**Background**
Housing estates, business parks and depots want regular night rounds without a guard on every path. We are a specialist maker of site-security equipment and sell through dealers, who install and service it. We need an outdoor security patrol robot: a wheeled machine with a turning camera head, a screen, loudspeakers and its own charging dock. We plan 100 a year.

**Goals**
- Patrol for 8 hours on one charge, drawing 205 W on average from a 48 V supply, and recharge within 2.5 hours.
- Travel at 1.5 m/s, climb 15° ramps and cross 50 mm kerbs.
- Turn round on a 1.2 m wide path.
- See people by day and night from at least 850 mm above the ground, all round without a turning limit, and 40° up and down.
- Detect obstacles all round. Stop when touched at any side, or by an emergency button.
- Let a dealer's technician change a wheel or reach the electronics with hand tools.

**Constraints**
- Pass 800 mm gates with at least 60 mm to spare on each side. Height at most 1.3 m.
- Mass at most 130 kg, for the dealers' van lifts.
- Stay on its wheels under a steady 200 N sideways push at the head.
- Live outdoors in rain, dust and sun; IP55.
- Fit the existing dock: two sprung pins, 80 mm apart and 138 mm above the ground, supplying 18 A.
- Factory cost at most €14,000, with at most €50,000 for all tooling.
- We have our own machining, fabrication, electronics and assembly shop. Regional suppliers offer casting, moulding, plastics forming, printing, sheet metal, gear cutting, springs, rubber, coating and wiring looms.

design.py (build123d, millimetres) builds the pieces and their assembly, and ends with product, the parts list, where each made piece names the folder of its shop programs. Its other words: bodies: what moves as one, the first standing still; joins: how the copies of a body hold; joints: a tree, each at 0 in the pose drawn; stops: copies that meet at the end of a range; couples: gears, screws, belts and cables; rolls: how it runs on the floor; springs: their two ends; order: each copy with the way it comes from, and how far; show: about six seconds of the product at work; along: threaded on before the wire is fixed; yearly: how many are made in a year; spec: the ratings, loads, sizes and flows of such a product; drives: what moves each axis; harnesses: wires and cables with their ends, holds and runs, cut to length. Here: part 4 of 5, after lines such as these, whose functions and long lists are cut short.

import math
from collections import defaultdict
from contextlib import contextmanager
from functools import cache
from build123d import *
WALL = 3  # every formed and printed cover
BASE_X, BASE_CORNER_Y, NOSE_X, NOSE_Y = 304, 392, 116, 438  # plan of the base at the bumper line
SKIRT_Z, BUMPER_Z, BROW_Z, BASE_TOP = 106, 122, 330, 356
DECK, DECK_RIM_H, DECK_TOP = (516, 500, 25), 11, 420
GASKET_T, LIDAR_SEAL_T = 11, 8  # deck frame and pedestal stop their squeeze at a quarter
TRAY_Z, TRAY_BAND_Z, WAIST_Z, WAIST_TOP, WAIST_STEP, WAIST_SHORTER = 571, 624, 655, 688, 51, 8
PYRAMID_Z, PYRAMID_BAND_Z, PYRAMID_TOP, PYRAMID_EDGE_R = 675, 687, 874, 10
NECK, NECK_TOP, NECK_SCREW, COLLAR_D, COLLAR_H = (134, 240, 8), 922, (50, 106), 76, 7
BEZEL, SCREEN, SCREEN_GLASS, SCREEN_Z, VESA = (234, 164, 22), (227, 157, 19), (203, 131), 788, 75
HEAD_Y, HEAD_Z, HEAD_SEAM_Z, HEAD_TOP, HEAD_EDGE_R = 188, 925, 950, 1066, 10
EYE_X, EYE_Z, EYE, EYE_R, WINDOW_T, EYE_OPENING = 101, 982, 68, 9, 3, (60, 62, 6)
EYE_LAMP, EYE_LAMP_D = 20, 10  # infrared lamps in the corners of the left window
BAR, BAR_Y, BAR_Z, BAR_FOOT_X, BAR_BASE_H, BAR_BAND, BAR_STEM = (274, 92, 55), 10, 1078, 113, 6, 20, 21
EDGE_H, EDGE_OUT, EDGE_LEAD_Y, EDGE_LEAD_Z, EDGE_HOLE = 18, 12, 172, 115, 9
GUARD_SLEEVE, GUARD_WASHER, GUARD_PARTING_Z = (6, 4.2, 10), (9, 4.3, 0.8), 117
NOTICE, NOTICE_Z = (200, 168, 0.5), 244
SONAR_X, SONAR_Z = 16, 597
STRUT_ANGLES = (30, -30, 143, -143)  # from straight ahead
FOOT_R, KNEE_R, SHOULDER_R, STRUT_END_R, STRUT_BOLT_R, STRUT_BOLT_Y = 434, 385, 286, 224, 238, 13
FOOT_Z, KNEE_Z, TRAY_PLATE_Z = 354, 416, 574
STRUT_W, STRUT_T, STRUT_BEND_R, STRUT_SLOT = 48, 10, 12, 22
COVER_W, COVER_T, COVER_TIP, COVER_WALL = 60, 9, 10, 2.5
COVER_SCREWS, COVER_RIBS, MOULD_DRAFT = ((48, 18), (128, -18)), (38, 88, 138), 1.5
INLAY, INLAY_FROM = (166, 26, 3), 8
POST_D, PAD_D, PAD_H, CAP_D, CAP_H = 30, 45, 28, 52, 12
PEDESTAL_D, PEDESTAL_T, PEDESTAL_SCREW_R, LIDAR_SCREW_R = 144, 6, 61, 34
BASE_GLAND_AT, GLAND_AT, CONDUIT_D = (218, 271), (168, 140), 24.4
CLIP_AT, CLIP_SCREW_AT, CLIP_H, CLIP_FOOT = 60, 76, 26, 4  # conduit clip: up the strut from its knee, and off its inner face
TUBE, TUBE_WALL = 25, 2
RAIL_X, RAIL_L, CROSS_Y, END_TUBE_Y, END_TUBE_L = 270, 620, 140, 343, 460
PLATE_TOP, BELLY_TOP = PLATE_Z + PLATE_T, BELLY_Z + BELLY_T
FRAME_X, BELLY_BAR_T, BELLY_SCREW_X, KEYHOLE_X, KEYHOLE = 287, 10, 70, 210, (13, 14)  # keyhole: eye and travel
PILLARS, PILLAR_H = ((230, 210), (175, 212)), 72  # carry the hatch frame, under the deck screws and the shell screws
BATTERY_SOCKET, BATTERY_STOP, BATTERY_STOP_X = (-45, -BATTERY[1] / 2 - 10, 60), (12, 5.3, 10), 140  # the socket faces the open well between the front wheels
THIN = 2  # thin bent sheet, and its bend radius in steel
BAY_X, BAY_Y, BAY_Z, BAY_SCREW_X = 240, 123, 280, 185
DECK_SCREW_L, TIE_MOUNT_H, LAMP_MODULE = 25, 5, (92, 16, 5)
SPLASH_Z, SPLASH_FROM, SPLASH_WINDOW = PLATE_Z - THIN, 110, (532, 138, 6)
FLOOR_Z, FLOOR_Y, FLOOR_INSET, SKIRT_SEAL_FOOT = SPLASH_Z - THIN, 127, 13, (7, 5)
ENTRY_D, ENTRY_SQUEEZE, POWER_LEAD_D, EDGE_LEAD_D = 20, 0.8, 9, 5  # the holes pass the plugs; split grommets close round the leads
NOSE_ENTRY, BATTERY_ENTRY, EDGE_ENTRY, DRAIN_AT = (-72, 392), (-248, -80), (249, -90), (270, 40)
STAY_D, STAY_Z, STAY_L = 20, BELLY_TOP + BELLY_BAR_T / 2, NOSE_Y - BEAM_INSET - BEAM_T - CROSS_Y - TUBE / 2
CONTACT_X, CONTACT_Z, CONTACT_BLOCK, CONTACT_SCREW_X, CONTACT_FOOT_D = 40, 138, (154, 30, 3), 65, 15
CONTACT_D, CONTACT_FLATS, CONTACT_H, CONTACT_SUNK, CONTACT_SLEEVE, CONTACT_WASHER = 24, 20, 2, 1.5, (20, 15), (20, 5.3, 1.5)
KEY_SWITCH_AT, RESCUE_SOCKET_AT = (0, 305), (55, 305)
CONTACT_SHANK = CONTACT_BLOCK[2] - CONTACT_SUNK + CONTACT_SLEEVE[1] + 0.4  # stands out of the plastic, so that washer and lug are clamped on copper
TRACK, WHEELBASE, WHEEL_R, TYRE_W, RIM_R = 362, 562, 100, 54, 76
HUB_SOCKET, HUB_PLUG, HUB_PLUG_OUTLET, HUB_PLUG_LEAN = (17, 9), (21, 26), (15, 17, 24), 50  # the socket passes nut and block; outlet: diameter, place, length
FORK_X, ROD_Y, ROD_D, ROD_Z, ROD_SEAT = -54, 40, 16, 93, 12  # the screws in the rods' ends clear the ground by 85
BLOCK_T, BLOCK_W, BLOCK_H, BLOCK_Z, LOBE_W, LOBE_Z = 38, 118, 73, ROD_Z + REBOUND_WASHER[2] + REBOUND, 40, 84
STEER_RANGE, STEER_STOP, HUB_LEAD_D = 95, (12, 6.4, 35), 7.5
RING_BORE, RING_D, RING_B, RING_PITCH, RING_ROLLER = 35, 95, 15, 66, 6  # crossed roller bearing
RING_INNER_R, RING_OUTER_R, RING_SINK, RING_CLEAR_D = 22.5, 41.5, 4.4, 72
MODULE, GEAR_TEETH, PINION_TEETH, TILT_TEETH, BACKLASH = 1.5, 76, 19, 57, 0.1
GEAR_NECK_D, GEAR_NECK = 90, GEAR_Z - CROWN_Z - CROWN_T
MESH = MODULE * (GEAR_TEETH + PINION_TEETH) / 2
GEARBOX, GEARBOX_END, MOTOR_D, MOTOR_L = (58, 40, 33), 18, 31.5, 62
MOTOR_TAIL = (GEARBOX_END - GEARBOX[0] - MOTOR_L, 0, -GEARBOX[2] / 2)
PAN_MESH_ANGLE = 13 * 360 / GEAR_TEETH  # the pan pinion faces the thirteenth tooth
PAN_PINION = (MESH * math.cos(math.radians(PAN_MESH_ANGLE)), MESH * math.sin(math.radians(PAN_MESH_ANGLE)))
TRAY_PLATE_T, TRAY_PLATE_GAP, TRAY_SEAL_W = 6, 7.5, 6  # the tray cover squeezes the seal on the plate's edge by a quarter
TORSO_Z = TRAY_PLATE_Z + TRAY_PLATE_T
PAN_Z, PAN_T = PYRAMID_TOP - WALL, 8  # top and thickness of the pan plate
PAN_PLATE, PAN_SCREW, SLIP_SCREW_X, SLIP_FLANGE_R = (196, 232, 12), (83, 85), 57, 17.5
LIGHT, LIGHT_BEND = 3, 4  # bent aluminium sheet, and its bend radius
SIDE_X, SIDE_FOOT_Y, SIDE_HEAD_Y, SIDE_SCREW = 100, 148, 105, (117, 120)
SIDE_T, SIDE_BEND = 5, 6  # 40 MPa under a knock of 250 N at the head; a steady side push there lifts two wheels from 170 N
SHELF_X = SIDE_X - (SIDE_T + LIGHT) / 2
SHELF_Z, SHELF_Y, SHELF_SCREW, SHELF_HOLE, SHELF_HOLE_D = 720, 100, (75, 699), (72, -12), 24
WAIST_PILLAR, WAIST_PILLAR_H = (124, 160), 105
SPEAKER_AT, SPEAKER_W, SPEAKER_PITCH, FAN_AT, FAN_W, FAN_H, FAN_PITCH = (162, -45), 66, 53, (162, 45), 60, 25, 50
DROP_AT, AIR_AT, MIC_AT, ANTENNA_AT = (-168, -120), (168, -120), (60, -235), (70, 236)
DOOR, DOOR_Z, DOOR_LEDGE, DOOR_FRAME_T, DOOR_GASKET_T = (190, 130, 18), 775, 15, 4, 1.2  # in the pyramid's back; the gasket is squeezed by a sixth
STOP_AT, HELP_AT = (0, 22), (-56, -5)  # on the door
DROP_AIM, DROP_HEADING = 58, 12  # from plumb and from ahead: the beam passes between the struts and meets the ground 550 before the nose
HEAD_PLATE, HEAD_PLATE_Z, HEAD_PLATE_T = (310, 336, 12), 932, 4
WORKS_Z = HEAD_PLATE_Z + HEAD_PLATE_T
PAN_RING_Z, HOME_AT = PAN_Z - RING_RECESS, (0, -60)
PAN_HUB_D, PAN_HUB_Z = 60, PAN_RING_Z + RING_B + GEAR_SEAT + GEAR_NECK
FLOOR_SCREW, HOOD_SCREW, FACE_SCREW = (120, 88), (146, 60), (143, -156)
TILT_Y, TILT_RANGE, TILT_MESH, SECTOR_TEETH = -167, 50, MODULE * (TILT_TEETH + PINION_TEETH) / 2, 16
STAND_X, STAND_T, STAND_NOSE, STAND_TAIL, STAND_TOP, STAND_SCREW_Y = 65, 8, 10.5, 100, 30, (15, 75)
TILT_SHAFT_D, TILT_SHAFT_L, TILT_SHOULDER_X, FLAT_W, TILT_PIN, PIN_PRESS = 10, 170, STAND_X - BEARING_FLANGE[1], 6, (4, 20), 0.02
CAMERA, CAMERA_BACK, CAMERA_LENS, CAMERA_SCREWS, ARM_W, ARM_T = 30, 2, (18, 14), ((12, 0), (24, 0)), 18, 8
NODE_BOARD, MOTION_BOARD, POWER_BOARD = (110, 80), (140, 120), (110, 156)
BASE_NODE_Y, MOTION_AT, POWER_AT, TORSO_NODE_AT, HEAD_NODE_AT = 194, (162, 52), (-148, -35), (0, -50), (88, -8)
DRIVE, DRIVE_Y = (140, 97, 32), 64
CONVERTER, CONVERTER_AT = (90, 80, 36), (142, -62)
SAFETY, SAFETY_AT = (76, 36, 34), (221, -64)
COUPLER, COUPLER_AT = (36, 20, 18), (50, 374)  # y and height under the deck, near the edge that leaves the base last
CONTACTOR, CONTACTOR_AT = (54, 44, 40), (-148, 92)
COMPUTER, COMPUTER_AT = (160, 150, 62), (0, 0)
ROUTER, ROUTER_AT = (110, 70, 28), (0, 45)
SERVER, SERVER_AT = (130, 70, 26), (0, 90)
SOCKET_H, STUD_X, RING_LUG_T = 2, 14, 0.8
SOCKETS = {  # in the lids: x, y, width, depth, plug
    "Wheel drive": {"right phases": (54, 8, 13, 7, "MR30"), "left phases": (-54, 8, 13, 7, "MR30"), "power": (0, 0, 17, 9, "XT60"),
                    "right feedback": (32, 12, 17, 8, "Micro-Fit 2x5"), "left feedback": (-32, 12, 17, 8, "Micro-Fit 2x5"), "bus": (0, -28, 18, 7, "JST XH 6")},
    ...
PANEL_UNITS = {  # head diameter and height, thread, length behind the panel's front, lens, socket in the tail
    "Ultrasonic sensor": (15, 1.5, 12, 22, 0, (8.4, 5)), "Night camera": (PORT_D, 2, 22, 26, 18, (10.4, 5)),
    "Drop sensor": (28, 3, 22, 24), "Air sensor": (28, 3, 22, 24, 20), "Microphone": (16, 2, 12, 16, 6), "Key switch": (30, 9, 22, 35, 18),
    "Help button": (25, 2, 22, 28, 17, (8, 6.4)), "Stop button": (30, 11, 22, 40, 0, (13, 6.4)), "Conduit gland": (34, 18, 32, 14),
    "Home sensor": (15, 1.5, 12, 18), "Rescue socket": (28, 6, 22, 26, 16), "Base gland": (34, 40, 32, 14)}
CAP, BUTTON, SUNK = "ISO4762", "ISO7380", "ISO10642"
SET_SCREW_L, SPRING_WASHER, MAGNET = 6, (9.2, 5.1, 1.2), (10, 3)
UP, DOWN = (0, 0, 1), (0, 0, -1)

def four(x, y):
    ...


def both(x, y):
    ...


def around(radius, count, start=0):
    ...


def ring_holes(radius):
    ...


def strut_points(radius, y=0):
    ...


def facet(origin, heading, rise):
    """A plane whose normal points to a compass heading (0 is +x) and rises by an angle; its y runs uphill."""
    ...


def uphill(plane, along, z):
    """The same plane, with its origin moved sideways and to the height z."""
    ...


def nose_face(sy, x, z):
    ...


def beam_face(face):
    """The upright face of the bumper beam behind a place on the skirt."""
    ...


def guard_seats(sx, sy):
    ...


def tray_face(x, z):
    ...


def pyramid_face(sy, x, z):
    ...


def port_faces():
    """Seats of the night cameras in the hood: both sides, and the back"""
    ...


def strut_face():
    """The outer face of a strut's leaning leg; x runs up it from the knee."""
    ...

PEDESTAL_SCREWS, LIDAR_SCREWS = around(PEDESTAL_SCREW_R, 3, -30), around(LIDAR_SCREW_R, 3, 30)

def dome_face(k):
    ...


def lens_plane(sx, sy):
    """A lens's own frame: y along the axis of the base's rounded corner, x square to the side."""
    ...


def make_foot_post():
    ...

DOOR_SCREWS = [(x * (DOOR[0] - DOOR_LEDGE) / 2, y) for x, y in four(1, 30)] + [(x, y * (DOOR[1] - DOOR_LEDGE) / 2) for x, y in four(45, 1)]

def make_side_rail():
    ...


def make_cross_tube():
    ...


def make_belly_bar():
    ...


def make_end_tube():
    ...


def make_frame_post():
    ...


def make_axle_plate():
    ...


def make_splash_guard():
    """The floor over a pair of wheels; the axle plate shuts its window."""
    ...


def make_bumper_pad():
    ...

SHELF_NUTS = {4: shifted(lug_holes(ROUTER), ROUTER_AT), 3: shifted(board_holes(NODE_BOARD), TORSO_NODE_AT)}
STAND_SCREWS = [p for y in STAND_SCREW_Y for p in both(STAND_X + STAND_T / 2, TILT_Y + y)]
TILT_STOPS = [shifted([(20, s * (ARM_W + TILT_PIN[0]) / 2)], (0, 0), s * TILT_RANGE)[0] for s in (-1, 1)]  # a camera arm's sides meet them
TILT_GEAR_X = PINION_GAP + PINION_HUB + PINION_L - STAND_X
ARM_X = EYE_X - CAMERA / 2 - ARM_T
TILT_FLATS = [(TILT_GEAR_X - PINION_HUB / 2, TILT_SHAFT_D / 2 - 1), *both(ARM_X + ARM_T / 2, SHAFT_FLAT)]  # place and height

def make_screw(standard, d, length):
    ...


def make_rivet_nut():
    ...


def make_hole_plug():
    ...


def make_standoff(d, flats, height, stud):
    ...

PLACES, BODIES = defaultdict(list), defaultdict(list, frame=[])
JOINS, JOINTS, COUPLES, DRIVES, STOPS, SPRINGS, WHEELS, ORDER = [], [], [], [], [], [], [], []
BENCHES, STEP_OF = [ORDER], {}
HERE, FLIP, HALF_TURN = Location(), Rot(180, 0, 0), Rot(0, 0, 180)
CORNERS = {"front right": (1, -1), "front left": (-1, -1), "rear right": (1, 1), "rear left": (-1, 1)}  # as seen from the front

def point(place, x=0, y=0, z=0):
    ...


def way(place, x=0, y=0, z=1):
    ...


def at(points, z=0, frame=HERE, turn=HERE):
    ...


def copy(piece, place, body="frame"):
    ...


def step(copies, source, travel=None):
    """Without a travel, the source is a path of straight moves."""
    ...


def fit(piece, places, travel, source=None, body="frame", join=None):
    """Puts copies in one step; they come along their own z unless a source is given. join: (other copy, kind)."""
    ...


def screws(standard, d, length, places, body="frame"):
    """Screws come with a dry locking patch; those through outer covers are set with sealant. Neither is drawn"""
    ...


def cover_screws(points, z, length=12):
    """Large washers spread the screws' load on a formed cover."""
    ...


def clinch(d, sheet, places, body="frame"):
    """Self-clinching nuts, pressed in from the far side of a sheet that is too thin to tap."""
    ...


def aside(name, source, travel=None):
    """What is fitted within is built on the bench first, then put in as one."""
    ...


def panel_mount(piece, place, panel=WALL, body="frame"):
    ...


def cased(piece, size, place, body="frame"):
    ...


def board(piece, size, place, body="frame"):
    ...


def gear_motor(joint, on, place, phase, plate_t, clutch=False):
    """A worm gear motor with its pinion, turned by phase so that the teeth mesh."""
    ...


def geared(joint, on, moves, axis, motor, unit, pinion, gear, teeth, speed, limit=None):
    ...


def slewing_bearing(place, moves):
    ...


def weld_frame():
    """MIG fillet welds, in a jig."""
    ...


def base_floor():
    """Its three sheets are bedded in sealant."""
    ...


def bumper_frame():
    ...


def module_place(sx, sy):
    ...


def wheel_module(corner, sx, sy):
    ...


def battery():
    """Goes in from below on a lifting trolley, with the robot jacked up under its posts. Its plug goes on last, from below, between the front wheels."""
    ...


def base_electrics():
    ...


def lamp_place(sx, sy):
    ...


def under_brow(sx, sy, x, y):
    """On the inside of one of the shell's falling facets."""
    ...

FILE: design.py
def base_covers():
    with aside("shell", UP, 260):
        bond = (fit("Base shell", HERE, 10), "glue")
        for (sx, sy), post in zip(CORNERS.values(), strut_points(FOOT_R)):
            fit("Right lens" if sx * sy < 0 else "Left lens", lens_plane(sx, sy).location, 20, (sx, sy, 0), join=bond)
            fit("Lamp module", lamp_place(sx, sy), 20, way(lamp_place(sx, sy), z=-1), join=bond)
            fit("Post seal", under_brow(sx, sy, *post), 20, DOWN, join=bond)
        fit("Notice", nose_face(-1, 0, NOTICE_Z).location, 20, join=bond)
        panel_mount("Key switch", nose_face(1, *KEY_SWITCH_AT).location)
        panel_mount("Rescue socket", nose_face(1, *RESCUE_SOCKET_AT).location)
        for place in at(both(*BASE_GLAND_AT), BASE_TOP):
            panel_mount("Base gland", place)
        fit("Hatch frame", Pos(0, 0, BASE_TOP - WALL - LIGHT), 260, DOWN, join=bond)  # in elastic adhesive
    cover_screws(four(*PILLARS[1]), BASE_TOP, 16)
    for s, turn in ((-1, HERE), (1, HALF_TURN)):
        fit("End edge", turn, 100, (0, s, 0), join=bond)
        fit("Side edge", turn, 30, (s, 0, 0), join=bond)
    for sx, sy in CORNERS.values():
        guard = fit("Right guard" if sx * sy < 0 else "Left guard", HERE if sy < 0 else HALF_TURN, 40, (sx, sy, 0))
        for seat in (beam_face(face).location for face in guard_seats(sx, sy)):
            fit("Guard sleeve", seat, 25, join=(guard, "press"))
            fit("Guard washer", seat * Pos(0, 0, GUARD_SLEEVE[2]), 20)
            screws(BUTTON, 4, 20, seat * Pos(0, 0, GUARD_SLEEVE[2] + GUARD_WASHER[2]))


def charge_contacts():
    """They lie 8.5 behind the crest of the safety edge, which switches within 3; the dock's sprung pins reach in over it."""
    dock, contacts = facet((0, NOSE_Y, CONTACT_Z), 90, 0).location, both(CONTACT_X, 0)
    shank_end = CONTACT_BLOCK[2] - CONTACT_SUNK - CONTACT_SHANK
    lug_back = shank_end - CONTACT_WASHER[2] - RING_LUG_T
    fit("Contact block", dock, 20)
    screws(BUTTON, 5, 16, at(both(CONTACT_SCREW_X, 0), 0, dock))
    fit("Charge contact", at(contacts, CONTACT_BLOCK[2] - CONTACT_SUNK, dock), 40)
    fit("Contact washer", at(contacts, shank_end, dock, FLIP), 10)
    fit("Spring washer", at(contacts, lug_back, dock, FLIP), 10)
    screws(CAP, 5, 12, at(contacts, lug_back - SPRING_WASHER[2], dock, FLIP))


def struts():
    for k, angle in enumerate(STRUT_ANGLES, 1):
        place = Rot(0, 0, angle - 90)
        face = place * strut_face().location
        with aside(f"strut {k}", UP, 60):
            fit("Strut", place, 10)
            cover = fit("Strut cover", face, 30)
            fit("Tapping screw", at(COVER_SCREWS, -STRUT_T, face, FLIP), 18)
            fit("Strut inlay", face * Pos(INLAY_FROM + INLAY[0] / 2, 0, COVER_T - INLAY[2] - 1), 10, join=(cover, "glue"))
            if abs(angle) > 90:
                fit("Conduit clip", face * Pos(CLIP_AT, 0, -STRUT_T) * FLIP, 10)
                screws(BUTTON, 4, 12, face * Pos(CLIP_SCREW_AT, 0, -STRUT_T - CLIP_FOOT) * FLIP)
    fit("Foot cap", at(strut_points(FOOT_R), FOOT_Z + STRUT_T), 10)
    screws(BUTTON, 8, 30, at(strut_points(FOOT_R), FOOT_Z + STRUT_T + CAP_H - 5))


def torso():
    with aside("torso", UP, 30):
        plate = fit("Tray plate", Pos(0, 0, TRAY_PLATE_Z), 10)
        for piece, points in (("Conduit gland", both(*GLAND_AT)), ("Air sensor", [AIR_AT]), ("Microphone", [MIC_AT])):
            for place in at(points, TRAY_PLATE_Z, turn=FLIP):
                panel_mount(piece, place, TRAY_PLATE_T)
        panel_mount("Drop sensor", Pos(*DROP_AT, TRAY_PLATE_Z) * Rot(0, 0, DROP_HEADING) * FLIP, TRAY_PLATE_T)
        for place in at(both(*SPEAKER_AT), TORSO_Z):
            fit("Speaker", place, 20)
            screws(CAP, 3, 8, at(four(SPEAKER_PITCH / 2, SPEAKER_PITCH / 2), 2, place))
        for place, turn in zip(at(both(*FAN_AT), TORSO_Z), (HERE, Pos(0, 0, FAN_H) * FLIP)):  # one draws air in, the other blows it out
            fit("Fan", place * turn, 40, UP)
            screws(CAP, 4, 30, at(four(FAN_PITCH / 2, FAN_PITCH / 2), FAN_H, place))
        for side, place in zip(("right", "left"), at(both(*FAN_AT), TRAY_PLATE_Z, turn=FLIP)):
            with aside(f"{side} filter", DOWN, 10):
                fit("Fan filter", place, 10, join=(plate, "glue"))
                fit("Filter mat", place, 10, UP)
        fit("Tray seal", Pos(0, 0, TRAY_PLATE_Z), 30, DOWN, join=(plate, "glue"))
        fit("Antenna", at(both(*ANTENNA_AT), TORSO_Z), 40, join=(plate, "glue"))
        cased("Computer", COMPUTER, Pos(*COMPUTER_AT, TORSO_Z))
        fit("Torso side", [HERE, HALF_TURN], 70)
        screws(CAP, 4, 12, at(four(*SIDE_SCREW), TORSO_Z + SIDE_T))
        fit("Waist pillar", at(four(*WAIST_PILLAR), TORSO_Z), 10)
        with aside("shelf", (0, 1, 0), 260):
            shelf = fit("Shelf", HERE, 10)
            for d, points in SHELF_NUTS.items():
                clinch(d, shelf, at(points, SHELF_Z - LIGHT, turn=FLIP))
            for turn in (HERE, HALF_TURN):
                clinch(4, shelf, at(both(*SHELF_SCREW), SHELF_X - LIGHT / 2, turn * Plane.YZ.location, FLIP))
            fit("Shelf bush", at(both(*SHELF_HOLE), SHELF_Z), 10, join=(shelf, "glue"))
            cased("Router", ROUTER, Pos(*ROUTER_AT, SHELF_Z))
            board("Node board", NODE_BOARD, Pos(*TORSO_NODE_AT, SHELF_Z) * HALF_TURN)
        for turn in (HERE, HALF_TURN):
            screws(BUTTON, 4, 12, at(both(*SHELF_SCREW), SIDE_X + SIDE_T / 2, turn * Plane.YZ.location))
    screws(CAP, 6, 16, at(strut_points(STRUT_BOLT_R, STRUT_BOLT_Y) + strut_points(STRUT_BOLT_R, -STRUT_BOLT_Y), TORSO_Z))
    with aside("pan drive", UP, 50):
        fit("Pan plate", Pos(0, 0, PAN_Z - PAN_T), 10)
        slewing_bearing(Pos(0, 0, PAN_RING_Z), "head")
        unit, pinion = gear_motor("pan", "frame", PAN_MOTOR, 90, PAN_T, clutch=True)
        fit("Slip ring bridge", SLIP_RING_AT, 40, DOWN)
        screws(CAP, 4, 8, at(both(SLIP_SCREW_X, 0), 0, SLIP_RING_AT, FLIP))
        step([copy("Slip ring", SLIP_RING_AT), copy("Slip ring rotor", SLIP_RING_AT, "head")], DOWN, 70)
        screws(BUTTON, 3, 6, at(around(SLIP_FLANGE_R, 3), -2.5, SLIP_RING_AT, FLIP))
    screws(CAP, 4, 10, at(four(*PAN_SCREW), PAN_Z - PAN_T - SIDE_T, turn=FLIP))
    with aside("tray cover", UP, 330):
        cover = fit("Tray cover", HERE, 10)
        fit("Waist gasket", Pos(0, 0, WAIST_TOP), 10, join=(cover, "glue"))
        for x in (SONAR_X, -SONAR_X):
            panel_mount("Ultrasonic sensor", tray_face(x, SONAR_Z).location)
    cover_screws(four(*WAIST_PILLAR), WAIST_TOP)
    with aside("pyramid", UP, 230):
        screen, door = pyramid_face(-1, 0, SCREEN_Z).location, pyramid_face(1, 0, DOOR_Z).location
        pyramid = fit("Pyramid", HERE, 10)
        ledge = fit("Door frame", door * Pos(0, 0, -WALL - DOOR_FRAME_T), 20, way(door, z=-1), join=(pyramid, "glue"))
        fit("Door gasket", door * Pos(0, 0, -WALL), 10, join=(ledge, "glue"))
        fit("Screen seal", screen, 10, join=(pyramid, "glue"))
        fit("Neck gasket", Pos(0, 0, PYRAMID_TOP), 10, join=(pyramid, "glue"))
        fit("Screen bezel", screen, 20)
        step([copy(piece, screen * Pos(0, 0, WALL)) for piece in ("Screen", "Screen glass")], way(screen), 30)
        screws(BUTTON, 4, 12, at(four(VESA / 2, VESA / 2), -WALL, screen, FLIP))
        fit("Pyramid ledge", HERE, 30, DOWN, join=(pyramid, "glue"))
    with aside("door", way(door), 60):
        fit("Service door", door * Pos(0, 0, -THIN), 10)
        panel_mount("Stop button", door * Pos(*STOP_AT), THIN)
        panel_mount("Help button", door * Pos(*HELP_AT), THIN)
    screws(BUTTON, 4, 8, at(DOOR_SCREWS, 0, door))
    gear = fit("Cup gear", Pos(0, 0, PAN_HUB_Z - GEAR_NECK) * FLIP, 20, UP, "head")
    geared("pan", "frame", "head", Pos(0, 0, PAN_Z + RING_B / 2), PAN_MOTOR, unit, pinion, gear, GEAR_TEETH, 60)
    fit("Pan hub", Pos(0, 0, PAN_HUB_Z), 10, body="head")
    with aside("neck", UP, 70):
        neck = fit("Neck", Pos(0, 0, PYRAMID_TOP), 10)
        fit("Home magnet", Pos(*HOME_AT, NECK_TOP - WALL) * FLIP, 50, join=(neck, "glue"))  # the head finds straight ahead again after a slip
    screws(CAP, 4, 16, at(four(*NECK_SCREW), PYRAMID_TOP + 7))


def tilt_works():
    forward = Rot(0, -90, 0)  # the shaft's flats and their set screws face the front
    with aside("cameras", UP, 90):
        shaft = fit("Tilt shaft", Pos(0, TILT_Y, EYE_Z) * Rot(90, 0, 0), 10, body="cameras")
        gear = fit("Tilt gear", TILT_AXIS * Pos(0, 0, TILT_GEAR_X) * Rot(0, 180, 0), 70, (-1, 0, 0), "cameras")
        for s, camera in ((1, "Thermal camera"), (-1, "Front camera")):
            out = TILT_AXIS * (HERE if s > 0 else FLIP)
            with aside(f"{camera.lower()} stand", (s, 0, 0), 45):
                stand = fit("Tilt stand", TILT_AXIS * Pos(0, 0, s * STAND_X - STAND_T * (s < 0)), 10, body="head")
                inner, outer = step([copy(f"Tilt bearing {ring}", out * Pos(0, 0, TILT_SHOULDER_X), body)
                                     for ring, body in (("inner", "cameras"), ("outer", "head"))], (-s, 0, 0), 10)
                pins = fit("Tilt stop", at(TILT_STOPS, STAND_X, out), 25, body="head", join=(stand, "press"))
                if s < 0:
                    unit, pinion = gear_motor("tilt", "head", TILT_MOTOR, -5 * 360 / PINION_TEETH, STAND_T)
            JOINS.extend([[inner, shaft, "glue"], [outer, stand, "press"]])  # retaining compound; M7 seat; both against shoulders
            with aside(camera.lower(), (s, 0, 0), 35):
                fit(camera, Pos(s * EYE_X, TILT_Y, EYE_Z), 10, body="cameras")
                arm = fit("Camera arm", out * Pos(0, 0, ARM_X), 10, (-s, 0, 0), "cameras")
                screws(CAP, 3, 12, at(CAMERA_SCREWS, ARM_X, out, FLIP), "cameras")
        fit("Set screw", [TILT_AXIS * Pos(-height - SET_SCREW_L, 0, x) * forward for x, height in TILT_FLATS], 10, body="cameras")
    screws(BUTTON, 4, 12, at(STAND_SCREWS, HEAD_PLATE_Z, turn=FLIP), "head")
    geared("tilt", "head", "cameras", TILT_AXIS, TILT_MOTOR, unit, pinion, gear, TILT_TEETH, 40, TILT_RANGE)
    STOPS.extend({"joint": "tilt", "at": s * TILT_RANGE, "between": [arm, pin]} for s, pin in zip((1, -1), pins))


def head():
    with aside("head works", UP, 20):
        fit("Head plate", Pos(0, 0, HEAD_PLATE_Z), 10, body="head")
        tilt_works()
        panel_mount("Home sensor", Pos(*HOME_AT, HEAD_PLATE_Z) * FLIP, HEAD_PLATE_T, "head")
        cased("Video server", SERVER, Pos(*SERVER_AT, WORKS_Z), "head")
        board("Node board", NODE_BOARD, Pos(*HEAD_NODE_AT, WORKS_Z) * Rot(0, 0, -90), "head")
        with aside("floor", DOWN, 50):
            floor = fit("Head floor", HERE, 10, body="head")
            fit("Floor seal", HERE, 20, body="head", join=(floor, "glue"))
        screws(BUTTON, 4, 12, at(four(*FLOOR_SCREW), HEAD_Z, turn=FLIP), "head")
    screws(CAP, 4, 60, at(ring_holes(RING_INNER_R), WORKS_Z), "head")
    with aside("face", (0, -1, 0), 40):
        face = fit("Head face", HERE, 10, body="head")
        fit("Face seal", HERE, 20, (0, 1, 0), "head", (face, "glue"))
        for window, place in zip(("Thermal window", "Window"), at(both(EYE_X, EYE_Z), HEAD_Y - WINDOW_T, Plane.XZ.location)):
            pane = fit(window, place, 10, body="head", join=(face, "glue"))
        fit("Infrared lamp", at(both(EYE_LAMP, 0), 0, place), 20, (0, 1, 0), "head", (pane, "glue"))
    screws(BUTTON, 4, 10, at(both(*FACE_SCREW), WORKS_Z + 6), "head")
    with aside("hood", UP, 130):
        bar = Pos(0, BAR_Y, BAR_Z)
        hood = fit("Head hood", HERE, 10, body="head")
        for x, y in four(*HOOD_SCREW):
            bracket = fit("Hood bracket", Pos(0, y) * (HERE if x > 0 else HALF_TURN), 50, DOWN, "head", (hood, "glue"))
            fit("Insert", Pos(x, y, WORKS_Z) * FLIP, 10, body="head", join=(bracket, "press"))  # knurled and melted in
        for plane in port_faces():
            panel_mount("Night camera", plane.location, body="head")
        fit("Bar foot", at(both(BAR_FOOT_X, BAR_Y), HEAD_TOP), 10, body="head")
        fit("Stem seal", Pos(0, BAR_Y, HEAD_TOP), 10, body="head")
        sole, *lenses = step([copy(piece, bar * turn, "head") for piece,
                turn in (("Light bar", HERE), ("Blue bar lens", HERE), ("Red bar lens", HALF_TURN), ("Bar band", HERE))], UP, 25)
        JOINS.extend([lens, sole, "glue"] for lens in lenses)  # sealed by the bar's maker
        screws(BUTTON, 5, 20, at(both(BAR_FOOT_X, BAR_Y), HEAD_TOP - WALL, turn=FLIP), "head")
        fit("Panel nut M12", Pos(0, BAR_Y, HEAD_TOP - WALL) * FLIP, 10, body="head")
    screws(BUTTON, 4, 20, at(four(*HOOD_SCREW), HEAD_Z, turn=FLIP), "head")


def deck():
    """The service lid slides in sideways between the struts."""
    with aside("deck", [[0, 0, 25], [-600, 0, 0]]):
        seat = DECK_TOP + PEDESTAL_T
        lid = fit("Deck", HERE, 10)
        fit("Deck gasket", Pos(0, 0, BASE_TOP + DECK_RIM_H - WALL - GASKET_T), 14, DOWN, join=(lid, "glue"))
        fit("Deck frame", Pos(0, 0, BASE_TOP), 14, DOWN, join=(lid, "glue"))  # in elastic, gap-filling adhesive
        fit("Coupler", uphill(dome_face(0).offset(-WALL), *COUPLER_AT).location * FLIP, 20, join=(lid, "glue"))
        fit("Lidar seal", Pos(0, 0, DECK_TOP), 10, join=(lid, "glue"))
        fit("Lidar pedestal", Pos(0, 0, DECK_TOP), 15)
        screws(CAP, 4, 16, at(PEDESTAL_SCREWS, seat))
        fit("Lock nut", at(PEDESTAL_SCREWS, DECK_TOP - WALL, turn=FLIP), 10)
        step([copy(piece, Pos(0, 0, seat)) for piece in ("Lidar", "Lidar dome")], UP, 10)
        screws(BUTTON, 4, 16, at(LIDAR_SCREWS, DECK_TOP - WALL, turn=FLIP))
    fit("Deck screw", at(four(*PILLARS[0]), BASE_TOP + DECK_RIM_H), DECK_SCREW_L + 2)


PAN_MOTOR = Pos(*PAN_PINION, PAN_Z - PAN_T) * Rot(0, 0, PAN_MESH_ANGLE - 90)
TILT_AXIS = Pos(0, TILT_Y, EYE_Z) * Plane.YZ.location
TILT_MOTOR = TILT_AXIS * Pos(TILT_MESH, 0, -STAND_X - STAND_T) * HALF_TURN
SLIP_RING_AT = Pos(0, 0, PAN_Z - PAN_T - LIGHT)
GROMMETS = [(FORK_X - BLOCK_T / 2 + 6, 0), (6 - GEAR_NECK_D / 2, 0)]  # one grips the lead; the other seals the groove under the gear's neck

weld_frame()
base_floor()
for corner, signs in CORNERS.items():
    wheel_module(corner, *signs)
bumper_frame()
base_electrics()
base_covers()
charge_contacts()
struts()
torso()
head()
battery()
deck()


# ---------------------------------------------------------------- Wiring
# 48 V   battery, 30 A fuse, contactor: both wheel drives, 2 x 10 A (Battery, Contactor, drive power)
#        before it closes, the controller charges them through a relay and a PTC of 47 ohms, for 1 s at most
#        battery, 10 A fuse, key switch: converter, 5 A (Key switch, Converter in); charge contacts, ideal diode, 25 A fuse: 18 A for two hours (Charge)
# 24 V   converter, 20 A, to the motion board (Converter out), fused there: computer 5 A, axle nodes 2 A each, torso and head 3 A, stop circuit 3 A,
#        and through the motor relay 5 A for each pair of gear motors, which take 3.8 A at their peak
# 12 V   video server to the five cameras; 5 V from each node board to its encoders and sensors; lidar and router by PoE; screen by USB-C
# Hub motors and brakes: the wheel drive of their axle; Hall sensors and encoder in a screened cable, its screen on pin 10 (hub motor)
# Steering motors with encoders, and lamps: the node board of their axle
# Pan motor, fans, ultrasonic, drop and air sensors: the torso's node board
# Tilt motor, home sensor, infrared lamps, light bar, video server: the head's node board, through the slip ring
# Stop button (two channels, Trunk) and safety edges: the safety relay. GO_24V falls at once: it cuts the six gear motors, and the wheel drives brake;
#        SAFE_24V falls 0.5 s later: torque off in the drives, contactor and pre-charge open, the wheel brakes fall
# Key at "push": RELEASE_24V lifts the brakes, and a relay keeps SAFE_24V off. The stop circuit and the steering stay live: the controller sets the wheels
#        straight, then steers as the remote control asks. With battery, fuse or converter dead, a 24 V hand pack on the rescue socket feeds the rail, 10 A (Rescue)
# State of charge, cell temperatures, and the voltages of dock and drives: the motion board (Battery, Power control)
# Speakers, microphone and help button: the computer

FREE_LENGTHS = {  # between ends and holds, in the order of the runs
    "Front right hub motor": [180, 240, 120, 115, 135], "Front right steering": [105], "Front right lamp": [122, 135, 85],
    "Front left hub motor": [180, 240, 120, 115, 135], "Front left steering": [105], "Front left lamp": [122, 135, 85],
    "Rear right hub motor": [180, 240, 120, 115, 135], "Rear right steering": [105], "Rear right lamp": [122, 135, 85],
    "Rear left hub motor": [180, 240, 120, 115, 135], "Rear left steering": [105], "Rear left lamp": [122, 135, 85], "Front drive power": [155],
    "Front drive bus": [170], "Rear drive power": [170], "Rear drive bus": [145], "Battery": [125, 110, 105, 130, 115], "Contactor": [105, 105],
    "Power control": [95, 95, 145, 105], "Safety relay": [95], "Converter in": [125, 160], "Converter out": [115], "Front node bus": [135, 135],
    "Rear node bus": [95, 100], "Charge": [170, 120, 210, 72, 145, 195], "Key switch": [70, 235, 120, 220, 120, 165], "Rescue": [140, 145, 112, 74],
    "Front end edge": [90, 60], "Front side edge": [65], "Rear end edge": [90, 60], "Rear side edge": [65],
    "Safety edges": [105, 100, 140, 110, 95, 60, 180, 30, 85, 145, 135, 60, 180, 140, 85, 30, 110],
    "Trunk": [65, 50, 45, 50, 95, 140, 71, 194, 195, 90, 85, 205, 250], "Lidar": [255, 71, 194, 140, 110, 390], "Lidar patch": [215], "Right fan": [270],
    "Right speaker": [120], "Right ultrasonic": [235, 115], "Air sensor": [270], "Right antenna": [290, 43], "Left fan": [270], "Left speaker": [120],
    "Left ultrasonic": [235, 115], "Drop sensor": [270], "Left antenna": [290, 43], "Microphone": [155, 95], "Router": [230], "Screen": [205],
    "Help button": [245], "Pan motor": [155, 100], "Slip ring stator": [39, 75, 220], "Slip ring rotor": [65, 85, 100], "Video server": [135],
    "Tilt motor": [205], "Light bar": [215], "Home sensor": [160], "Infrared lamps": [265, 110, 120], "Thermal camera": [155, 215], "Front camera": [155, 215],
    "Right night camera": [145], "Left night camera": [145], "Rear night camera": [115],
}
HARNESSES = []
UNIT_SIZES = {"Wheel drive": DRIVE, "Converter": CONVERTER, "Safety relay": SAFETY, "Computer": COMPUTER, "Router": ROUTER, "Video server": SERVER}
ALONG_X, ALONG_Y, CONDUIT = (1, 0, 0), (0, 1, 0), "conduit 18"
POWER, MOTION, TORSO_NODE, HEAD_NODE = "Power board-1", "Motion board-1", "Node board-3", "Node board-4"
BAY, SHELL = "Electronics tray-1", "Base shell-1"
FLANGE_Z, LID_Z = PLATE_TOP + TUBE + THIN, BAY_Z + DRIVE[2]


def place_of(name):
    piece, number = name.rsplit("-", 1)
    return PLACES[piece][int(number) - 1]


def header(on, ref):
    return {"board": on, "ref": ref, "keyed": "numbered sleeve"}


def terminal(on, by, spot, out, **words):
    """An end on a bought unit; spot and out are in the unit's own frame."""
    return {"on": on, "by": by, "at": point(place_of(on), *spot), "out": way(place_of(on), *out), **words}


def lead(on, spot=None, out=DOWN):
    return terminal(on, "lead", spot or (0, 0, -PANEL_UNITS[on.rsplit("-", 1)[0]][3]), out)


def tail(on, plug, length=None):
    """The socket in the back of a panel unit."""
    return {**terminal(on, plug, (0, 0, -(length or PANEL_UNITS[on.rsplit("-", 1)[0]][3])), DOWN, row=way(place_of(on), *ALONG_X)), "keyed": "numbered sleeve"}


def socket(on, key):
    piece = on.rsplit("-", 1)[0]
    x, y, _, _, plug = SOCKETS[piece][key]
    return terminal(on, plug, (x, y, UNIT_SIZES[piece][2] + SOCKET_H), UP, row=way(place_of(on), *ALONG_X), keyed="numbered sleeve")


def threaded(end):
    """Its housing goes on after the wires are pulled through."""
    return {**end, "fitted_in_place": True}


def later(end, after):
    """An end or hold that is closed at a later step than its harness is laid."""
    return {**end, "after": after}


def tie(host, spot, along, frame=HERE, up=UP, bundle=4):
    """Sticks a tie mount on a copy, in the step after the one that puts it, and ties the bundle to it."""
    place = frame * Plane(spot, Vector(along).cross(Vector(up)), up).location
    mount = copy("Tie mount", place, next(body for body, copies in BODIES.items() if host in copies))
    JOINS.append([mount, host, "glue"])
    bench, entry = STEP_OF["Shell pillar-1" if any(host in join and "weld" in join for join in JOINS) else host]
    bench.insert(bench.index(entry) + 1, {"put": [mount], "from": way(place), "travel": 10})
    return {"tie": mount, "at": point(place, z=TIE_MOUNT_H + bundle / 2 + 0.2), "along": way(frame, *along)}


def grip(by, z=0, along=UP):
    return {"by": by, "at": point(place_of(by), z=z), "along": way(place_of(by), *along)}


def cores(first, second, *rows):
    """Wires from pin 1 on. A row: net, size and colour, amps, and the pin at the second end if it isn't the same."""
    return [[net, f"{first}.{k}", f"{second}.{pin[0] if pin else k}", size, amps] for k, (net, size, amps, *pin) in enumerate(rows, 1)]


def from_pin(first, rows):
    """The same wires, on the pins of the second end from this one on."""
    return [(*row, pin) for pin, row in enumerate(rows, first)]


def harness(name, after, ends, runs, wires=(), cables=()):
    """A run: its cover, then the names of ends, holds and points in turn."""
    holds, lengths, laid = [], iter(FREE_LENGTHS.get(name, ())), []
    for cover, *stops in runs:
        via = []
        for k, stop in enumerate(stops, 1):
            if isinstance(stop, dict):
                holds += [] if stop in holds else [stop]
                stop = f"hold {holds.index(stop) + 1}"
            via += [stop, next(lengths, 0)] if isinstance(stop, str) and k < len(stops) else [stop]
        laid.append({"via": via, "cover": cover} if cover else via)
    HARNESSES.append({"name": name, "after": after, "ends": ends, "holds": {f"hold {k}": hold for k, hold in enumerate(holds, 1)}, "runs": laid,
                      "wires": list(wires), "cables": list(cables)})


def link(name, after, first, second, via, rows, cover="sleeve"):
    harness(name, after, {"a": first, "b": second}, [(cover, "a", *via, "b")], cores("a", "b", *rows))


def cable(name, after, first, second, via, kind, d):
    harness(name, after, {"a": first, "b": second}, [(None, "a", *via, "b")], cables=[{"kind": kind, "d": d, "from": "a", "to": "b", "amps": 0.4}])


def pair(plus, size, amps):
    """XT plugs: pin 1 is minus."""
    return [("GND", f"{size} silicone black", amps), (plus, f"{size} silicone red", amps)]


def signals(nets, size="AWG26", amps=0.05):
    return [(net, f"{size} {colour}", amps) for net, colour in zip(nets, ("red", "black", "white", "green", "yellow", "blue", "grey", "orange", "violet"))]


def bus(amps, branch=""):
    """Supply, CAN and motor supply of a node; each branch has its own two fuses on the motion board."""
    supply, motors = (f"{branch}_24V>+24V", f"{branch}_MOTORS>MOTOR_24V") if branch else ("+24V", "MOTOR_24V")
    return [(supply, "AWG22 red", amps), ("GND", "AWG22 black", amps), *CAN, (motors, "AWG20 orange", 1.7), ("GND", "AWG20 black", 1.7)]


def motor_wires(channel):
    return [(f"MOTOR{channel}A", "AWG24 brown", 0.8), (f"MOTOR{channel}B", "AWG24 blue", 0.8), *signals(["+5V", "GND", f"CLOCK{channel}", f"DATA{channel}"])]


def switched(channel, amps):
    return signals(["+24V", f"OUT{channel}"], "AWG24", amps)


ETHERNET = [(net, f"AWG28 PTFE {colour}", 0.02) for net, colour in (("TX+", "white"), ("TX-", "orange"), ("RX+", "grey"), ("RX-", "green"))]
CAN = [("CANH", "AWG26 yellow", 0.05), ("CANL", "AWG26 green", 0.05)]
PHASES = [(f"PHASE_{phase}", f"AWG16 PTFE {colour}", 10) for phase, colour in zip("UVW", ("yellow", "green", "blue"))]
FEEDBACK = {"+5V": "red", "GND": "black", "HALL_U": "yellow", "HALL_V": "green", "HALL_W": "blue", "ENCODER_A": "white", "ENCODER_B": "grey"}
STOP_LOOPS = ["STOP1A", "STOP1B", "STOP2A", "STOP2B"]

def wire_corner(k, corner, sx, sy):
    node, channel, name = f"Node board-{1 + (sy > 0)}", 1 + (sx != sy), corner.capitalize()
    base, motor, motor_x = module_place(sx, sy), f"Gear motor-{k}", TRACK / 2 - MESH

    def here(x, y, z):
        return sx * x, sy * y, z

    # The fork's lead plugs into the axle, loops up to the crown, and twists in the steering bearing's bore. It comes with all its plugs: it is laid
    # in the crown's open groove on the bench, the split grommets close round it, and the two small plugs go up through the gear's bore with the fork.
    drive, side = f"Wheel drive-{1 + (sy > 0)}", "right" if sx == sy else "left"
    fork = later(tie(BAY, here(98, CROSS_Y, FLANGE_Z), ALONG_Y, bundle=HUB_LEAD_D), "@electronics")
    gearbox = later(tie(motor, here(motor_x, 254, PLATE_TOP + GEARBOX[2]), ALONG_Y, bundle=HUB_LEAD_D), "@electronics")
    hub = {**terminal(f"Hub plug-{k}", "M17 15", (HUB_PLUG_OUTLET[2], 0, HUB_PLUG_OUTLET[1]), ALONG_X), "on": f"Hub stator-{k}", "drawn": f"Hub plug-{k}"}
    harness(f"{name} hub motor", f"Rod washer-{2 * k}",
            {"hub": later(hub, f"Hub plug-{k}"), **{plug: later(socket(drive, f"{side} {plug}"), "@electronics") for plug in ("phases", "feedback")}},
            [("braid", "hub", here(78, 325, 165), here(76, 302, 225), grip(f"Lead grommet-{2 * k - 1}", along=ALONG_X), point(base, -28, 0, 243),
              point(base, 8, 0, 275), here(165, 290, 325), gearbox, fork),
             ("twisted", fork, here(72, 95, 348), "phases"), (None, fork, here(55, 105, 352), "feedback")],
            cores("hub", "phases", *PHASES) + [[f"BRAKE{pole}", f"hub.{pin + 3}", f"feedback.{pin}", "AWG26 PTFE orange", 0.25] for pole, pin in (("+", 8), ("-", 9))],
            [{"kind": "7x0.08 screened robot cable", "d": 4.4, "from": "hub", "to": "feedback",
              "cores": [[net, str(pin + 3), str(pin), colour, 0.05] for pin, (net, colour) in enumerate(FEEDBACK.items(), 1)]}])
    link(f"{name} steering", node, header(node, f"J{1 + channel}"), lead(motor, MOTOR_TAIL, (-1, 0, 0)), [here(48, 168, 316), here(88, 164, 296)],
         motor_wires(channel))
    link(f"{name} lamp", "@shell", header(node, f"J{3 + channel}"), lead(f"Lamp module-{k}", (sx * sy * 40, LAMP_MODULE[1] / 2, -3), ALONG_Y),
         [here(42, 250, 320), tie(SHELL, (0, 0, 0), ALONG_Y, under_brow(0, sy, sx * 55, sy * 320)),
          tie(SHELL, (0, 0, 0), ALONG_X, under_brow(sx, sy, sx * 140, sy * 395))], switched(channel, 0.1))


def wire_axle(k, name):
    drive, sy = f"Wheel drive-{k}", 2 * k - 3
    link(f"{name} drive power", "@electronics", header(POWER, f"J{2 + k}"), socket(drive, "power"), [(-55, 40 * sy - 10, 358)],
         pair("TRACTION", "AWG12", 10.5), None)
    link(f"{name} drive bus", "@electronics", header(MOTION, f"J{7 + k}"), socket(drive, "bus"), [(55, 30 + 18 * sy, 340)],
         [*signals(["SAFE_24V", "GND"], "AWG22", 0.5), *CAN, ("GO_24V", "AWG22 white", 0.05), ("RELEASE_24V", "AWG22 blue", 0.5)], "twisted")


def wire_bay():
    after, stud_z, entry = "@electronics", CONTACTOR[2] + SOCKET_H, grip("Power grommet-2", -1)
    # The battery's harness stays in the robot, and is dead until it is plugged into the pack.
    pack = later(terminal("Battery-1", "M23 6", BATTERY_SOCKET, (0, -1, 0), exit=(-1, 0, 0)), "@battery")
    bar = tie("Belly bar-1", (-165, -CROSS_Y, BELLY_TOP + BELLY_BAR_T), ALONG_X, bundle=POWER_LEAD_D)
    post = tie("Frame post-2", (TUBE / 2 - RAIL_X, -CROSS_Y, 195), (0, 1, 2), up=ALONG_X, bundle=POWER_LEAD_D)
    harness("Battery", after, {"power": header(POWER, "J1"), "data": header(POWER, "J8"), "pack": pack},
            [("sleeve", "pack", bar, post, entry), (None, entry, (-215, -80, 338), "power"), ("twisted", entry, (-225, -62, 325), "data")],
            cores("power", "pack", *pair("BATTERY", "AWG12", 26)) + cores("data", "pack", *from_pin(3, CAN)))
    rings = {name: terminal("Contactor-1", "ring M5", (s * STUD_X, 0, stud_z), (0, -1, 0), row=UP) for name, s in (("in", -1), ("out", 1))}
    harness("Contactor", POWER, {"a": header(POWER, "J2"), **rings},
            [(None, "a", (CONTACTOR_AT[0] + s * 8, 30, 344), name) for name, s in (("in", -1), ("out", 1))],
            [["TRACTION", "a.1", "out.1", "AWG12 silicone orange", 21], ["FUSED", "a.2", "in.1", "AWG12 silicone red", 21]])
    right, left = (tie(BAY, (x, 0, BAY_Z), ALONG_X) for x in (45, -45))
    harness("Power control", after, {"a": header(MOTION, "J7"), "b": header(POWER, "J9"), "coil": lead("Contactor-1", (CONTACTOR[0] / 2, 0, 22), ALONG_X)},
            [("sleeve", "a", (100, 0, 315), right, left), (None, left, (-84, 25, 290), (-95, 80, 298), "coil"), ("twisted", left, (-98, 20, 318), "b")],
            cores("a", "coil", *signals(["SAFE_24V", "COIL"], "AWG24", 0.15))
            + cores("b", "a", *from_pin(3, [*signals(["SAFE_24V", "PRE_COIL", "GND"], "AWG24"), *CAN, *signals(["DRIVE_SENSE", "DOCK_SENSE"])])))
    link("Safety relay", after, header(MOTION, "J13"), socket("Safety relay-1", "loop"), [(212, -25, 340)],
         signals(["STOP_24V", "GND", *STOP_LOOPS, "GO_24V", "DELAYED_24V"], "AWG22", 1.3), None)
    link("Converter in", after, header(POWER, "J5"), socket("Converter-1", "in"),
         [(-85, -92, 332), (-55, -106, 321), tie("Wheel drive-1", (-14, -102, LID_Z), ALONG_X, bundle=6), (55, -106, 321), (100, -95, 345)],
         pair("KEYED", "AWG16", 5), None)
    link("Converter out", after, header(MOTION, "J1"), socket("Converter-1", "out"), [(172, -45, 350)], pair("+24V", "AWG14", 10), None)
    link("Front node bus", "Node board-1", header(MOTION, "J3"), header("Node board-1", "J1"),
         [(80, 10, 328), tie("Wheel drive-1", (24, -52, LID_Z), ALONG_Y), (14, -104, 332), (10, -145, 332)], bus(0.4, "FRONT"), "twisted")
    link("Rear node bus", "Node board-2", header(MOTION, "J4"), header("Node board-2", "J1"),
         [(92, 102, 326), tie("Wheel drive-2", (30, 102, LID_Z), ALONG_X), (-4, 140, 334)], bus(0.4, "REAR"), "twisted")


def wire_rear_panel():
    contacts = {name: terminal(f"Contact washer-{k}", "ring M5", (0, 0, CONTACT_WASHER[2]), (0, -1, 0), row=way(place_of(f"Contact washer-{k}")),
                               after=f"Contact washer-{k}") for k, name in enumerate(("plus", "minus"), 1)}
    entry, x = grip("Power grommet-1", -1), NOSE_ENTRY[0]
    harness("Charge", "Node board-2", {"a": header(POWER, "J6"), **contacts},
            [(None, "a", (-88, -70, 352), tie("Wheel drive-2", (-60, 28, LID_Z), ALONG_Y, bundle=POWER_LEAD_D), (-76, 80, 320),
              tie(BAY, (x, CROSS_Y, FLANGE_Z), ALONG_Y, bundle=POWER_LEAD_D), tie("End tube-2", (x, END_TUBE_Y, PLATE_TOP + TUBE), ALONG_Y, bundle=POWER_LEAD_D), entry),
             (None, entry, (-45, 405, 235), "plus"), (None, entry, (-30, 392, 240), (30, 412, 205), "minus")],
            [["GND", "a.1", "minus.1", "AWG12 silicone black", 18], ["CHARGE", "a.2", "plus.1", "AWG12 silicone red", 18]])
    roof = tie(SHELL, (0, 0, 0), ALONG_Y, under_brow(0, 1, KEY_SWITCH_AT[0], 345), bundle=5)
    link("Rescue", "@shell", header(MOTION, "J14"), lead("Rescue socket-1"),
         [(195, 105, 342), tie(BAY, (130, CROSS_Y, FLANGE_Z), (1, -1, 0), bundle=5), (76, 185, 308), tie("Axle plate-2", (72, 245, PLATE_TOP), ALONG_Y, bundle=5),
          tie("End tube-2", (RESCUE_SOCKET_AT[0], END_TUBE_Y, PLATE_TOP + TUBE), ALONG_Y, bundle=5)],
         pair("RESCUE", "AWG16", 8))
    harness("Key switch", "@shell", {"start": header(POWER, "J7"), "mode": header(MOTION, "J12"), "key": lead("Key switch-1")},
            [("sleeve", "key", roof), ("sleeve", roof, (10, 255, 322), (30, 200, 335), tie(BAY, (60, CROSS_Y, FLANGE_Z), (1, -1, 0)), (105, 120, 340), "mode"),
             ("sleeve", roof, (-5, 255, 322), tie(BAY, (-30, CROSS_Y, FLANGE_Z), ALONG_Y), (-16, 80, 320), tie("Wheel drive-2", (-28, 30, LID_Z), ALONG_Y), (-90, -50, 336), "start")],
            [*cores("start", "key", ("KEY", "AWG18 silicone brown", 5), ("KEYED", "AWG18 silicone orange", 5)),
             *cores("mode", "key", *from_pin(3, signals(["STOP_24V", "RUN_24V", "RELEASE_24V"], "AWG22", 1.3)))])


def wire_edges():
    """Each edge's tail passes skirt and beam with its sealed plug. One harness gathers them under the floor and takes them in."""
    def under(host, x, y, along, z=SPLASH_Z):
        return tie(host, (x, y, z), along, up=DOWN)

    entry, plugs = grip("Edge grommet-1", -1), {}
    front, rear = under("Splash guard-1", 60, -CROSS_Y, ALONG_X), under("Bay floor-1", EDGE_ENTRY[0], 90, ALONG_Y, FLOOR_Z)
    onward = {"end 1": [(15, -150, 200), front], "side 1": [*(under("Splash guard-1", x, -CROSS_Y, ALONG_X) for x in (-210, -70)), front],
              "end 2": [(15, 150, 200), *(under("Splash guard-2", x, CROSS_Y, ALONG_X) for x in (60, 195)), rear], "side 2": [(252, 158, 255), rear]}
    runs = [("sleeve", "relay", (235, -88, 340), entry), ("sleeve", entry, (240, -115, 245), under("Splash guard-1", 195, -CROSS_Y, ALONG_X), front),
            ("sleeve", entry, (EDGE_ENTRY[0], -65, 247), under("Bay floor-1", EDGE_ENTRY[0], 0, ALONG_Y, FLOOR_Z), rear)]
    for k, (name, s) in enumerate((("Front", -1), ("Rear", 1)), 1):
        beside_stay, beside_post = STAY_D / 2 + 1.6, CROSS_Y + TUBE / 2 + 1.6
        outer, inner = ({"tie": f"Bumper stay-{k}", "at": [beside_stay, s * y, STAY_Z], "along": ALONG_Y} for y in (360, 200))
        post = {"tie": f"Frame post-{k + 1}", "at": [s * RAIL_X, s * beside_post, 232], "along": UP}
        for kind, holds, hold, start, mouth, out in (
                ("end", [outer], inner, lead(f"End edge-{k}", (0, -NOSE_Y, EDGE_LEAD_Z), ALONG_Y), [beside_stay + 2, s * 280, STAY_Z], Vector(0, s, 0)),
                ("side", [], post, lead(f"Side edge-{k}", (-BASE_X, -EDGE_LEAD_Y, EDGE_LEAD_Z), ALONG_X), [s * RAIL_X, s * (beside_post + 2), 180], Vector(DOWN))):
            edge, plug = f"{kind} {k}", {"on": hold["tie"], "by": "M5 3", "at": mouth}
            link(f"{name} {kind} edge", f"Side edge-{k}", start, {**plug, "out": list(out), "mates": f"Safety edges.{edge}"}, holds, signals(["EDGE_A", "EDGE_B"]))
            plugs[edge] = {**plug, "out": list(-out)}
            runs.append(("sleeve", edge, hold, *onward[edge]))
    harness("Safety edges", "Node board-2", {"relay": threaded(socket("Safety relay-1", "edges")), **plugs}, runs,
            [wire for k, edge in enumerate(plugs) for wire in cores(edge, "relay", *from_pin(2 * k + 1, signals(["EDGE_A", "EDGE_B"])))])


def wire_conduits():
    def conduit(k, s, bundle):
        lower, upper = grip(f"Base gland-{k}", 29), grip(f"Conduit gland-{k}", 8)
        rise = (CONDUIT, lower, grip(f"Conduit clip-{k}", CLIP_H, ALONG_X), (s * 178, 192, 500), upper)
        return tie("Axle plate-2", (s * 202, 212, PLATE_TOP), (s, 3, 0), bundle=bundle), lower, upper, rise

    foot, lower, upper, rise = conduit(1, 1, 8)
    low, high = tie(BAY, (165, CROSS_Y, FLANGE_Z), ALONG_Y, bundle=8), tie("Computer-1", (62, 50, TORSO_Z + COMPUTER[2]), ALONG_Y, bundle=8)
    below = {"supply": header(MOTION, "J2"), "bus": header(MOTION, "J5"), "loop": header(MOTION, "J6"), "host": header(MOTION, "J10")}
    above = {"power": socket("Computer-1", "power"), "can": socket("Computer-1", "can"), "node": header(TORSO_NODE, "J1"),
             "stop": tail("Stop button-1", "JST XH 4")}
    harness("Trunk", "@torso", {**below, **above},
            [*((None, name, low) for name in below), ("braid", low, foot, lower), rise, ("braid", upper, (155, 125, 618), (100, 92, 645), high),
             (None, high, (40, 10, 672), "power"), ("twisted", high, (60, 5, 665), "can"),
              ("twisted", high, (72, 0, 685), (*SHELF_HOLE, 730), (35, -12, 762), "node"),
             ("sleeve", high, (60, 105, 680), (25, 118, 750), "stop")],
            [*cores("supply", "power", ("PC_24V", "AWG18 silicone red", 3, 2), ("GND", "AWG18 silicone black", 3, 1)),
             *cores("bus", "node", *bus(1.8, "TORSO")),
             *cores("loop", "stop", *signals(STOP_LOOPS)), *cores("host", "can", *signals(["GND", "HOSTH", "HOSTL"]))])
    foot, lower, upper, rise = conduit(2, -1, 4)
    inlet, outlet = (terminal("Coupler-1", "RJ45", (s * COUPLER[0] / 2, 0, COUPLER[2] / 2), (s, 0, 0), row=way(place_of("Coupler-1"), *ALONG_Y)) for s in (1, -1))
    # The last tie lies halfway along the coupler's way, so the same length reaches it when the deck is drawn right out.
    harness("Lidar", "@torso", {"a": socket("Computer-1", "lidar"), "b": inlet},
            [(None, "a", (-68, 45, 692), (-100, 92, 650), (-155, 125, 618), upper), rise,
             (None, lower, foot, tie(BAY, (-135, CROSS_Y, FLANGE_Z), (1, -1, 0)), (-85, 110, 360), (20, 140, 368), (140, 130, 366), "b")],
            cables=[{"kind": "slim Cat6", "d": 4, "from": "a", "to": "b", "amps": 0.25}])
    cable("Lidar patch", "Lidar-1", terminal("Lidar-1", "RJ45", (0, 0, 0), DOWN, row=ALONG_X), outlet, [(30, -8, 378), (140, -18, 370)], "slim Cat6", 4)


def wire_torso():
    after, plate, computer = "@shelf", "Tray plate-1", "Computer-1"
    for k, (side, s) in enumerate((("right", 1), ("left", -1)), 1):
        name = side.capitalize()
        link(f"{name} fan", after, header(TORSO_NODE, f"J{6 - k}"), lead(f"Fan-{k}", (-s * FAN_W / 2, 0, FAN_H / 2), (-s, 0, 0)),
             [(s * 55, -60, 760), (s * SHELF_HOLE[0], SHELF_HOLE[1] - 4, 725), (s * 88, 10, 665), (s * 105, 40, 625)], switched(3 - k, 0.1))
        link(f"{name} speaker", after, socket(computer, side), lead(f"Speaker-{k}", (-s * 22, 0, 24), (-s, 0, 0)), [(s * 78, -42, 662), (s * 110, -45, 625)],
             signals(["SPEAKER+", "SPEAKER-"], "AWG22", 1.1), "twisted")
        link(f"{name} ultrasonic", after, header(TORSO_NODE, f"J{10 - k}"), tail(f"Ultrasonic sensor-{k}", "JST PH 3"),
             [(s * 12, -104, 755), (s * 20, -125, 650), tie(plate, (s * 22, -175, TORSO_Z), ALONG_Y)], signals(["+5V", "GND", f"IN{5 - k}"]))
        sensor = ("Air sensor", "Drop sensor")[k - 1]
        link(sensor, after, header(TORSO_NODE, f"J{8 - k}"), lead(sensor + "-1"),
             [(s * 35, -106, 752), (s * 65, -108, 680), (s * 100, -95, 642), (s * 150, -110, 622)],
             signals(["+5V", "GND", f"IN{3 - k}"]))
        cable(f"{name} antenna", after, socket("Router-1", side), lead(f"Antenna-{k}", (0, -19, 7), (0, -1, 0)),
              [(s * 50, 92, 785), (s * 75, 122, 700), (s * 72, 128, 620), tie(plate, (s * ANTENNA_AT[0], 175, TORSO_Z), ALONG_Y, bundle=3)], "coax", 2.8)
    link("Microphone", after, socket(computer, "mic"), lead("Microphone-1"), [(42, -80, 660), tie(plate, (MIC_AT[0], -160, TORSO_Z), ALONG_Y), (60, -220, 606)],
         signals(["MIC+", "MIC-"]), "twisted")
    cable("Router", after, socket(computer, "router"), socket("Router-1", "lan"), [(-18, 85, 696), (-22, 120, 740), (-22, 92, 800)], "slim Cat6", 4)
    cable("Screen", after, socket(computer, "screen"), terminal("Screen-1", "USB-C", (0, 0, 0), DOWN, row=ALONG_X), [(0, -85, 694), (0, -130, 725)],
            "USB cable", 4)
    link("Help button", after, socket(computer, "help"), tail("Help button-1", "JST XH 2"), [(38, 90, 675), (52, 140, 715)], signals(["HELP", "GND"]))
    link("Pan motor", "@pan drive", header(TORSO_NODE, "J2"), lead("Gear motor-5", MOTOR_TAIL, (-1, 0, 0)),
         [(-60, -10, 800), tie("Torso side-2", (SIDE_T / 2 - SIDE_X, 50, 840), ALONG_Y, up=ALONG_X), (-85, 110, 845)], motor_wires(1))
    fork = {"at": [0, 0, 815], "along": UP}
    harness("Slip ring stator", "@pan drive", {"ring": lead("Slip ring-1", (0, 0, -8)), "bus": header(TORSO_NODE, "J10"), "lan": socket(computer, "head")},
            [("sleeve", "ring", fork), ("twisted", fork, "bus"), ("twisted", fork, (-50, -2, 770), (-SHELF_HOLE[0] + 4, SHELF_HOLE[1] + 4, 720),
             (-40, -25, 680), "lan")],
            slip_ring_wires())


def slip_ring_wires():
    return cores("bus", "ring", *bus(1.5)) + cores("lan", "ring", *from_pin(7, ETHERNET))


def wire_head():
    server, video, fork = "Video server-1", signals(["+12V", "GND", "VIDEO+", "VIDEO-"], "AWG28 PTFE", 0.25), {"at": [0, 0, 955], "along": UP}
    harness("Slip ring rotor", "@head works", {"ring": lead("Slip ring rotor-1", (0, 0, 34), UP), "bus": header(HEAD_NODE, "J1"), "lan": socket(server, "lan")},
            [("sleeve", "ring", fork), ("twisted", fork, (30, -4, 982), "bus"), ("twisted", fork, (0, 38, 988), "lan")], slip_ring_wires())
    link("Video server", HEAD_NODE, header(HEAD_NODE, "J10"), socket(server, "power"), [(75, 5, 985), (55, 50, 990)], bus(0.8)[:2])
    link("Tilt motor", HEAD_NODE, header(HEAD_NODE, "J3"), lead("Gear motor-6", MOTOR_TAIL, (-1, 0, 0)), [(35, 25, 998), (-60, 25, 998)], motor_wires(2))
    link("Light bar", HEAD_NODE, header(HEAD_NODE, "J5"), tail("Light bar-1", "JST XH 2", BAR_STEM), [(90, -30, 1005), (20, 0, 1025)], switched(2, 0.5))
    link("Home sensor", HEAD_NODE, header(HEAD_NODE, "J6"), lead("Home sensor-1"), [(100, -45, 982), (20, -60, 975)], signals(["+5V", "GND", "IN1"]))
    lamps = {f"lamp {k}": lead(f"Infrared lamp-{k}", (0, EYE_LAMP, -4)) for k in (1, 2)}
    gearbox = tie("Gear motor-6", (-STAND_X - STAND_T - GEARBOX[2] / 2, TILT_Y + 75, EYE_Z + GEARBOX[1] / 2), ALONG_Y)
    harness("Infrared lamps", "@face", {"a": header(HEAD_NODE, "J4"), **lamps},
            [("sleeve", "a", (95, -50, 995), (-55, -52, 1008), gearbox),
             *((None, gearbox, (x - EYE_X, TILT_Y + 15, EYE_Z + 45), (x - EYE_X, TILT_Y - 3, EYE_Z + 35), lamp) for lamp, (x, _) in zip(lamps, both(EYE_LAMP, 0)))],
            [["+24V", "a.1", "lamp 1.1", "AWG24 red", 0.13], ["LAMPS", "lamp 1.2", "lamp 2.1", "AWG24 white", 0.13], ["OUT1", "a.2", "lamp 2.2", "AWG24 black", 0.13]])
    for s, name, key, rows in ((1, "Thermal camera", "thermal", video[:2] + ETHERNET),
            (-1, "Front camera", "front", video)):  # their leads leave beside the tilt axis
        link(name, HEAD_NODE, socket(server, key), lead(name + "-1", (s * CAMERA / 2, CAMERA_BACK + 5, 0), (s, 0, 0)),
             [(s * 85, 75, 982), (s * 130, 42, 962), tie("Head plate-1", (s * 141, 5, WORKS_Z), ALONG_Y), (s * 145, -55, 980), (s * 150, TILT_Y + 22, EYE_Z)],
              rows, "twisted")
    for k, key in enumerate(("right", "left", "rear"), 1):
        link(f"{key.capitalize()} night camera", HEAD_NODE, socket(server, key), tail(f"Night camera-{k}", "JST PH 4"), [], video, "twisted")


for number, (corner, signs) in enumerate(CORNERS.items(), 1):
    wire_corner(number, corner, *signs)
wire_axle(1, "Front")
wire_axle(2, "Rear")
wire_bay()
wire_rear_panel()
wire_edges()
wire_conduits()
wire_torso()
wire_head()


def placed(piece, shape):
    return [place * shape for place in PLACES[piece]]


if __name__ == "__main__":
    assembly = Compound(children=[
        *placed("Frame post", make_frame_post()),  # Frame post
        *placed("Belly bar", make_belly_bar()),  # Belly bar
        *placed("Side rail", make_side_rail()),  # Side rail
        *placed("Cross tube", make_cross_tube()),  # Cross tube
        *placed("Axle plate", make_axle_plate()),  # Axle plate
        *placed("End tube", make_end_tube()),  # End tube
        *placed("Bumper pad", make_bumper_pad()),  # Bumper pad
        *placed("Rivet nut", make_rivet_nut()),  # Rivet nut
        *placed("Hole plug", make_hole_plug()),  # Hole plug
        *placed("Foot post", make_foot_post()),  # Foot post
        *placed("Cap screw M8x20", make_screw(CAP, 8, 20)),  # Cap screw M8x20
        *placed("Shell pillar", make_standoff(6, 10, PILLAR_H, 6)),  # Shell pillar
        *placed("Splash guard", make_splash_guard()),  # Splash guard
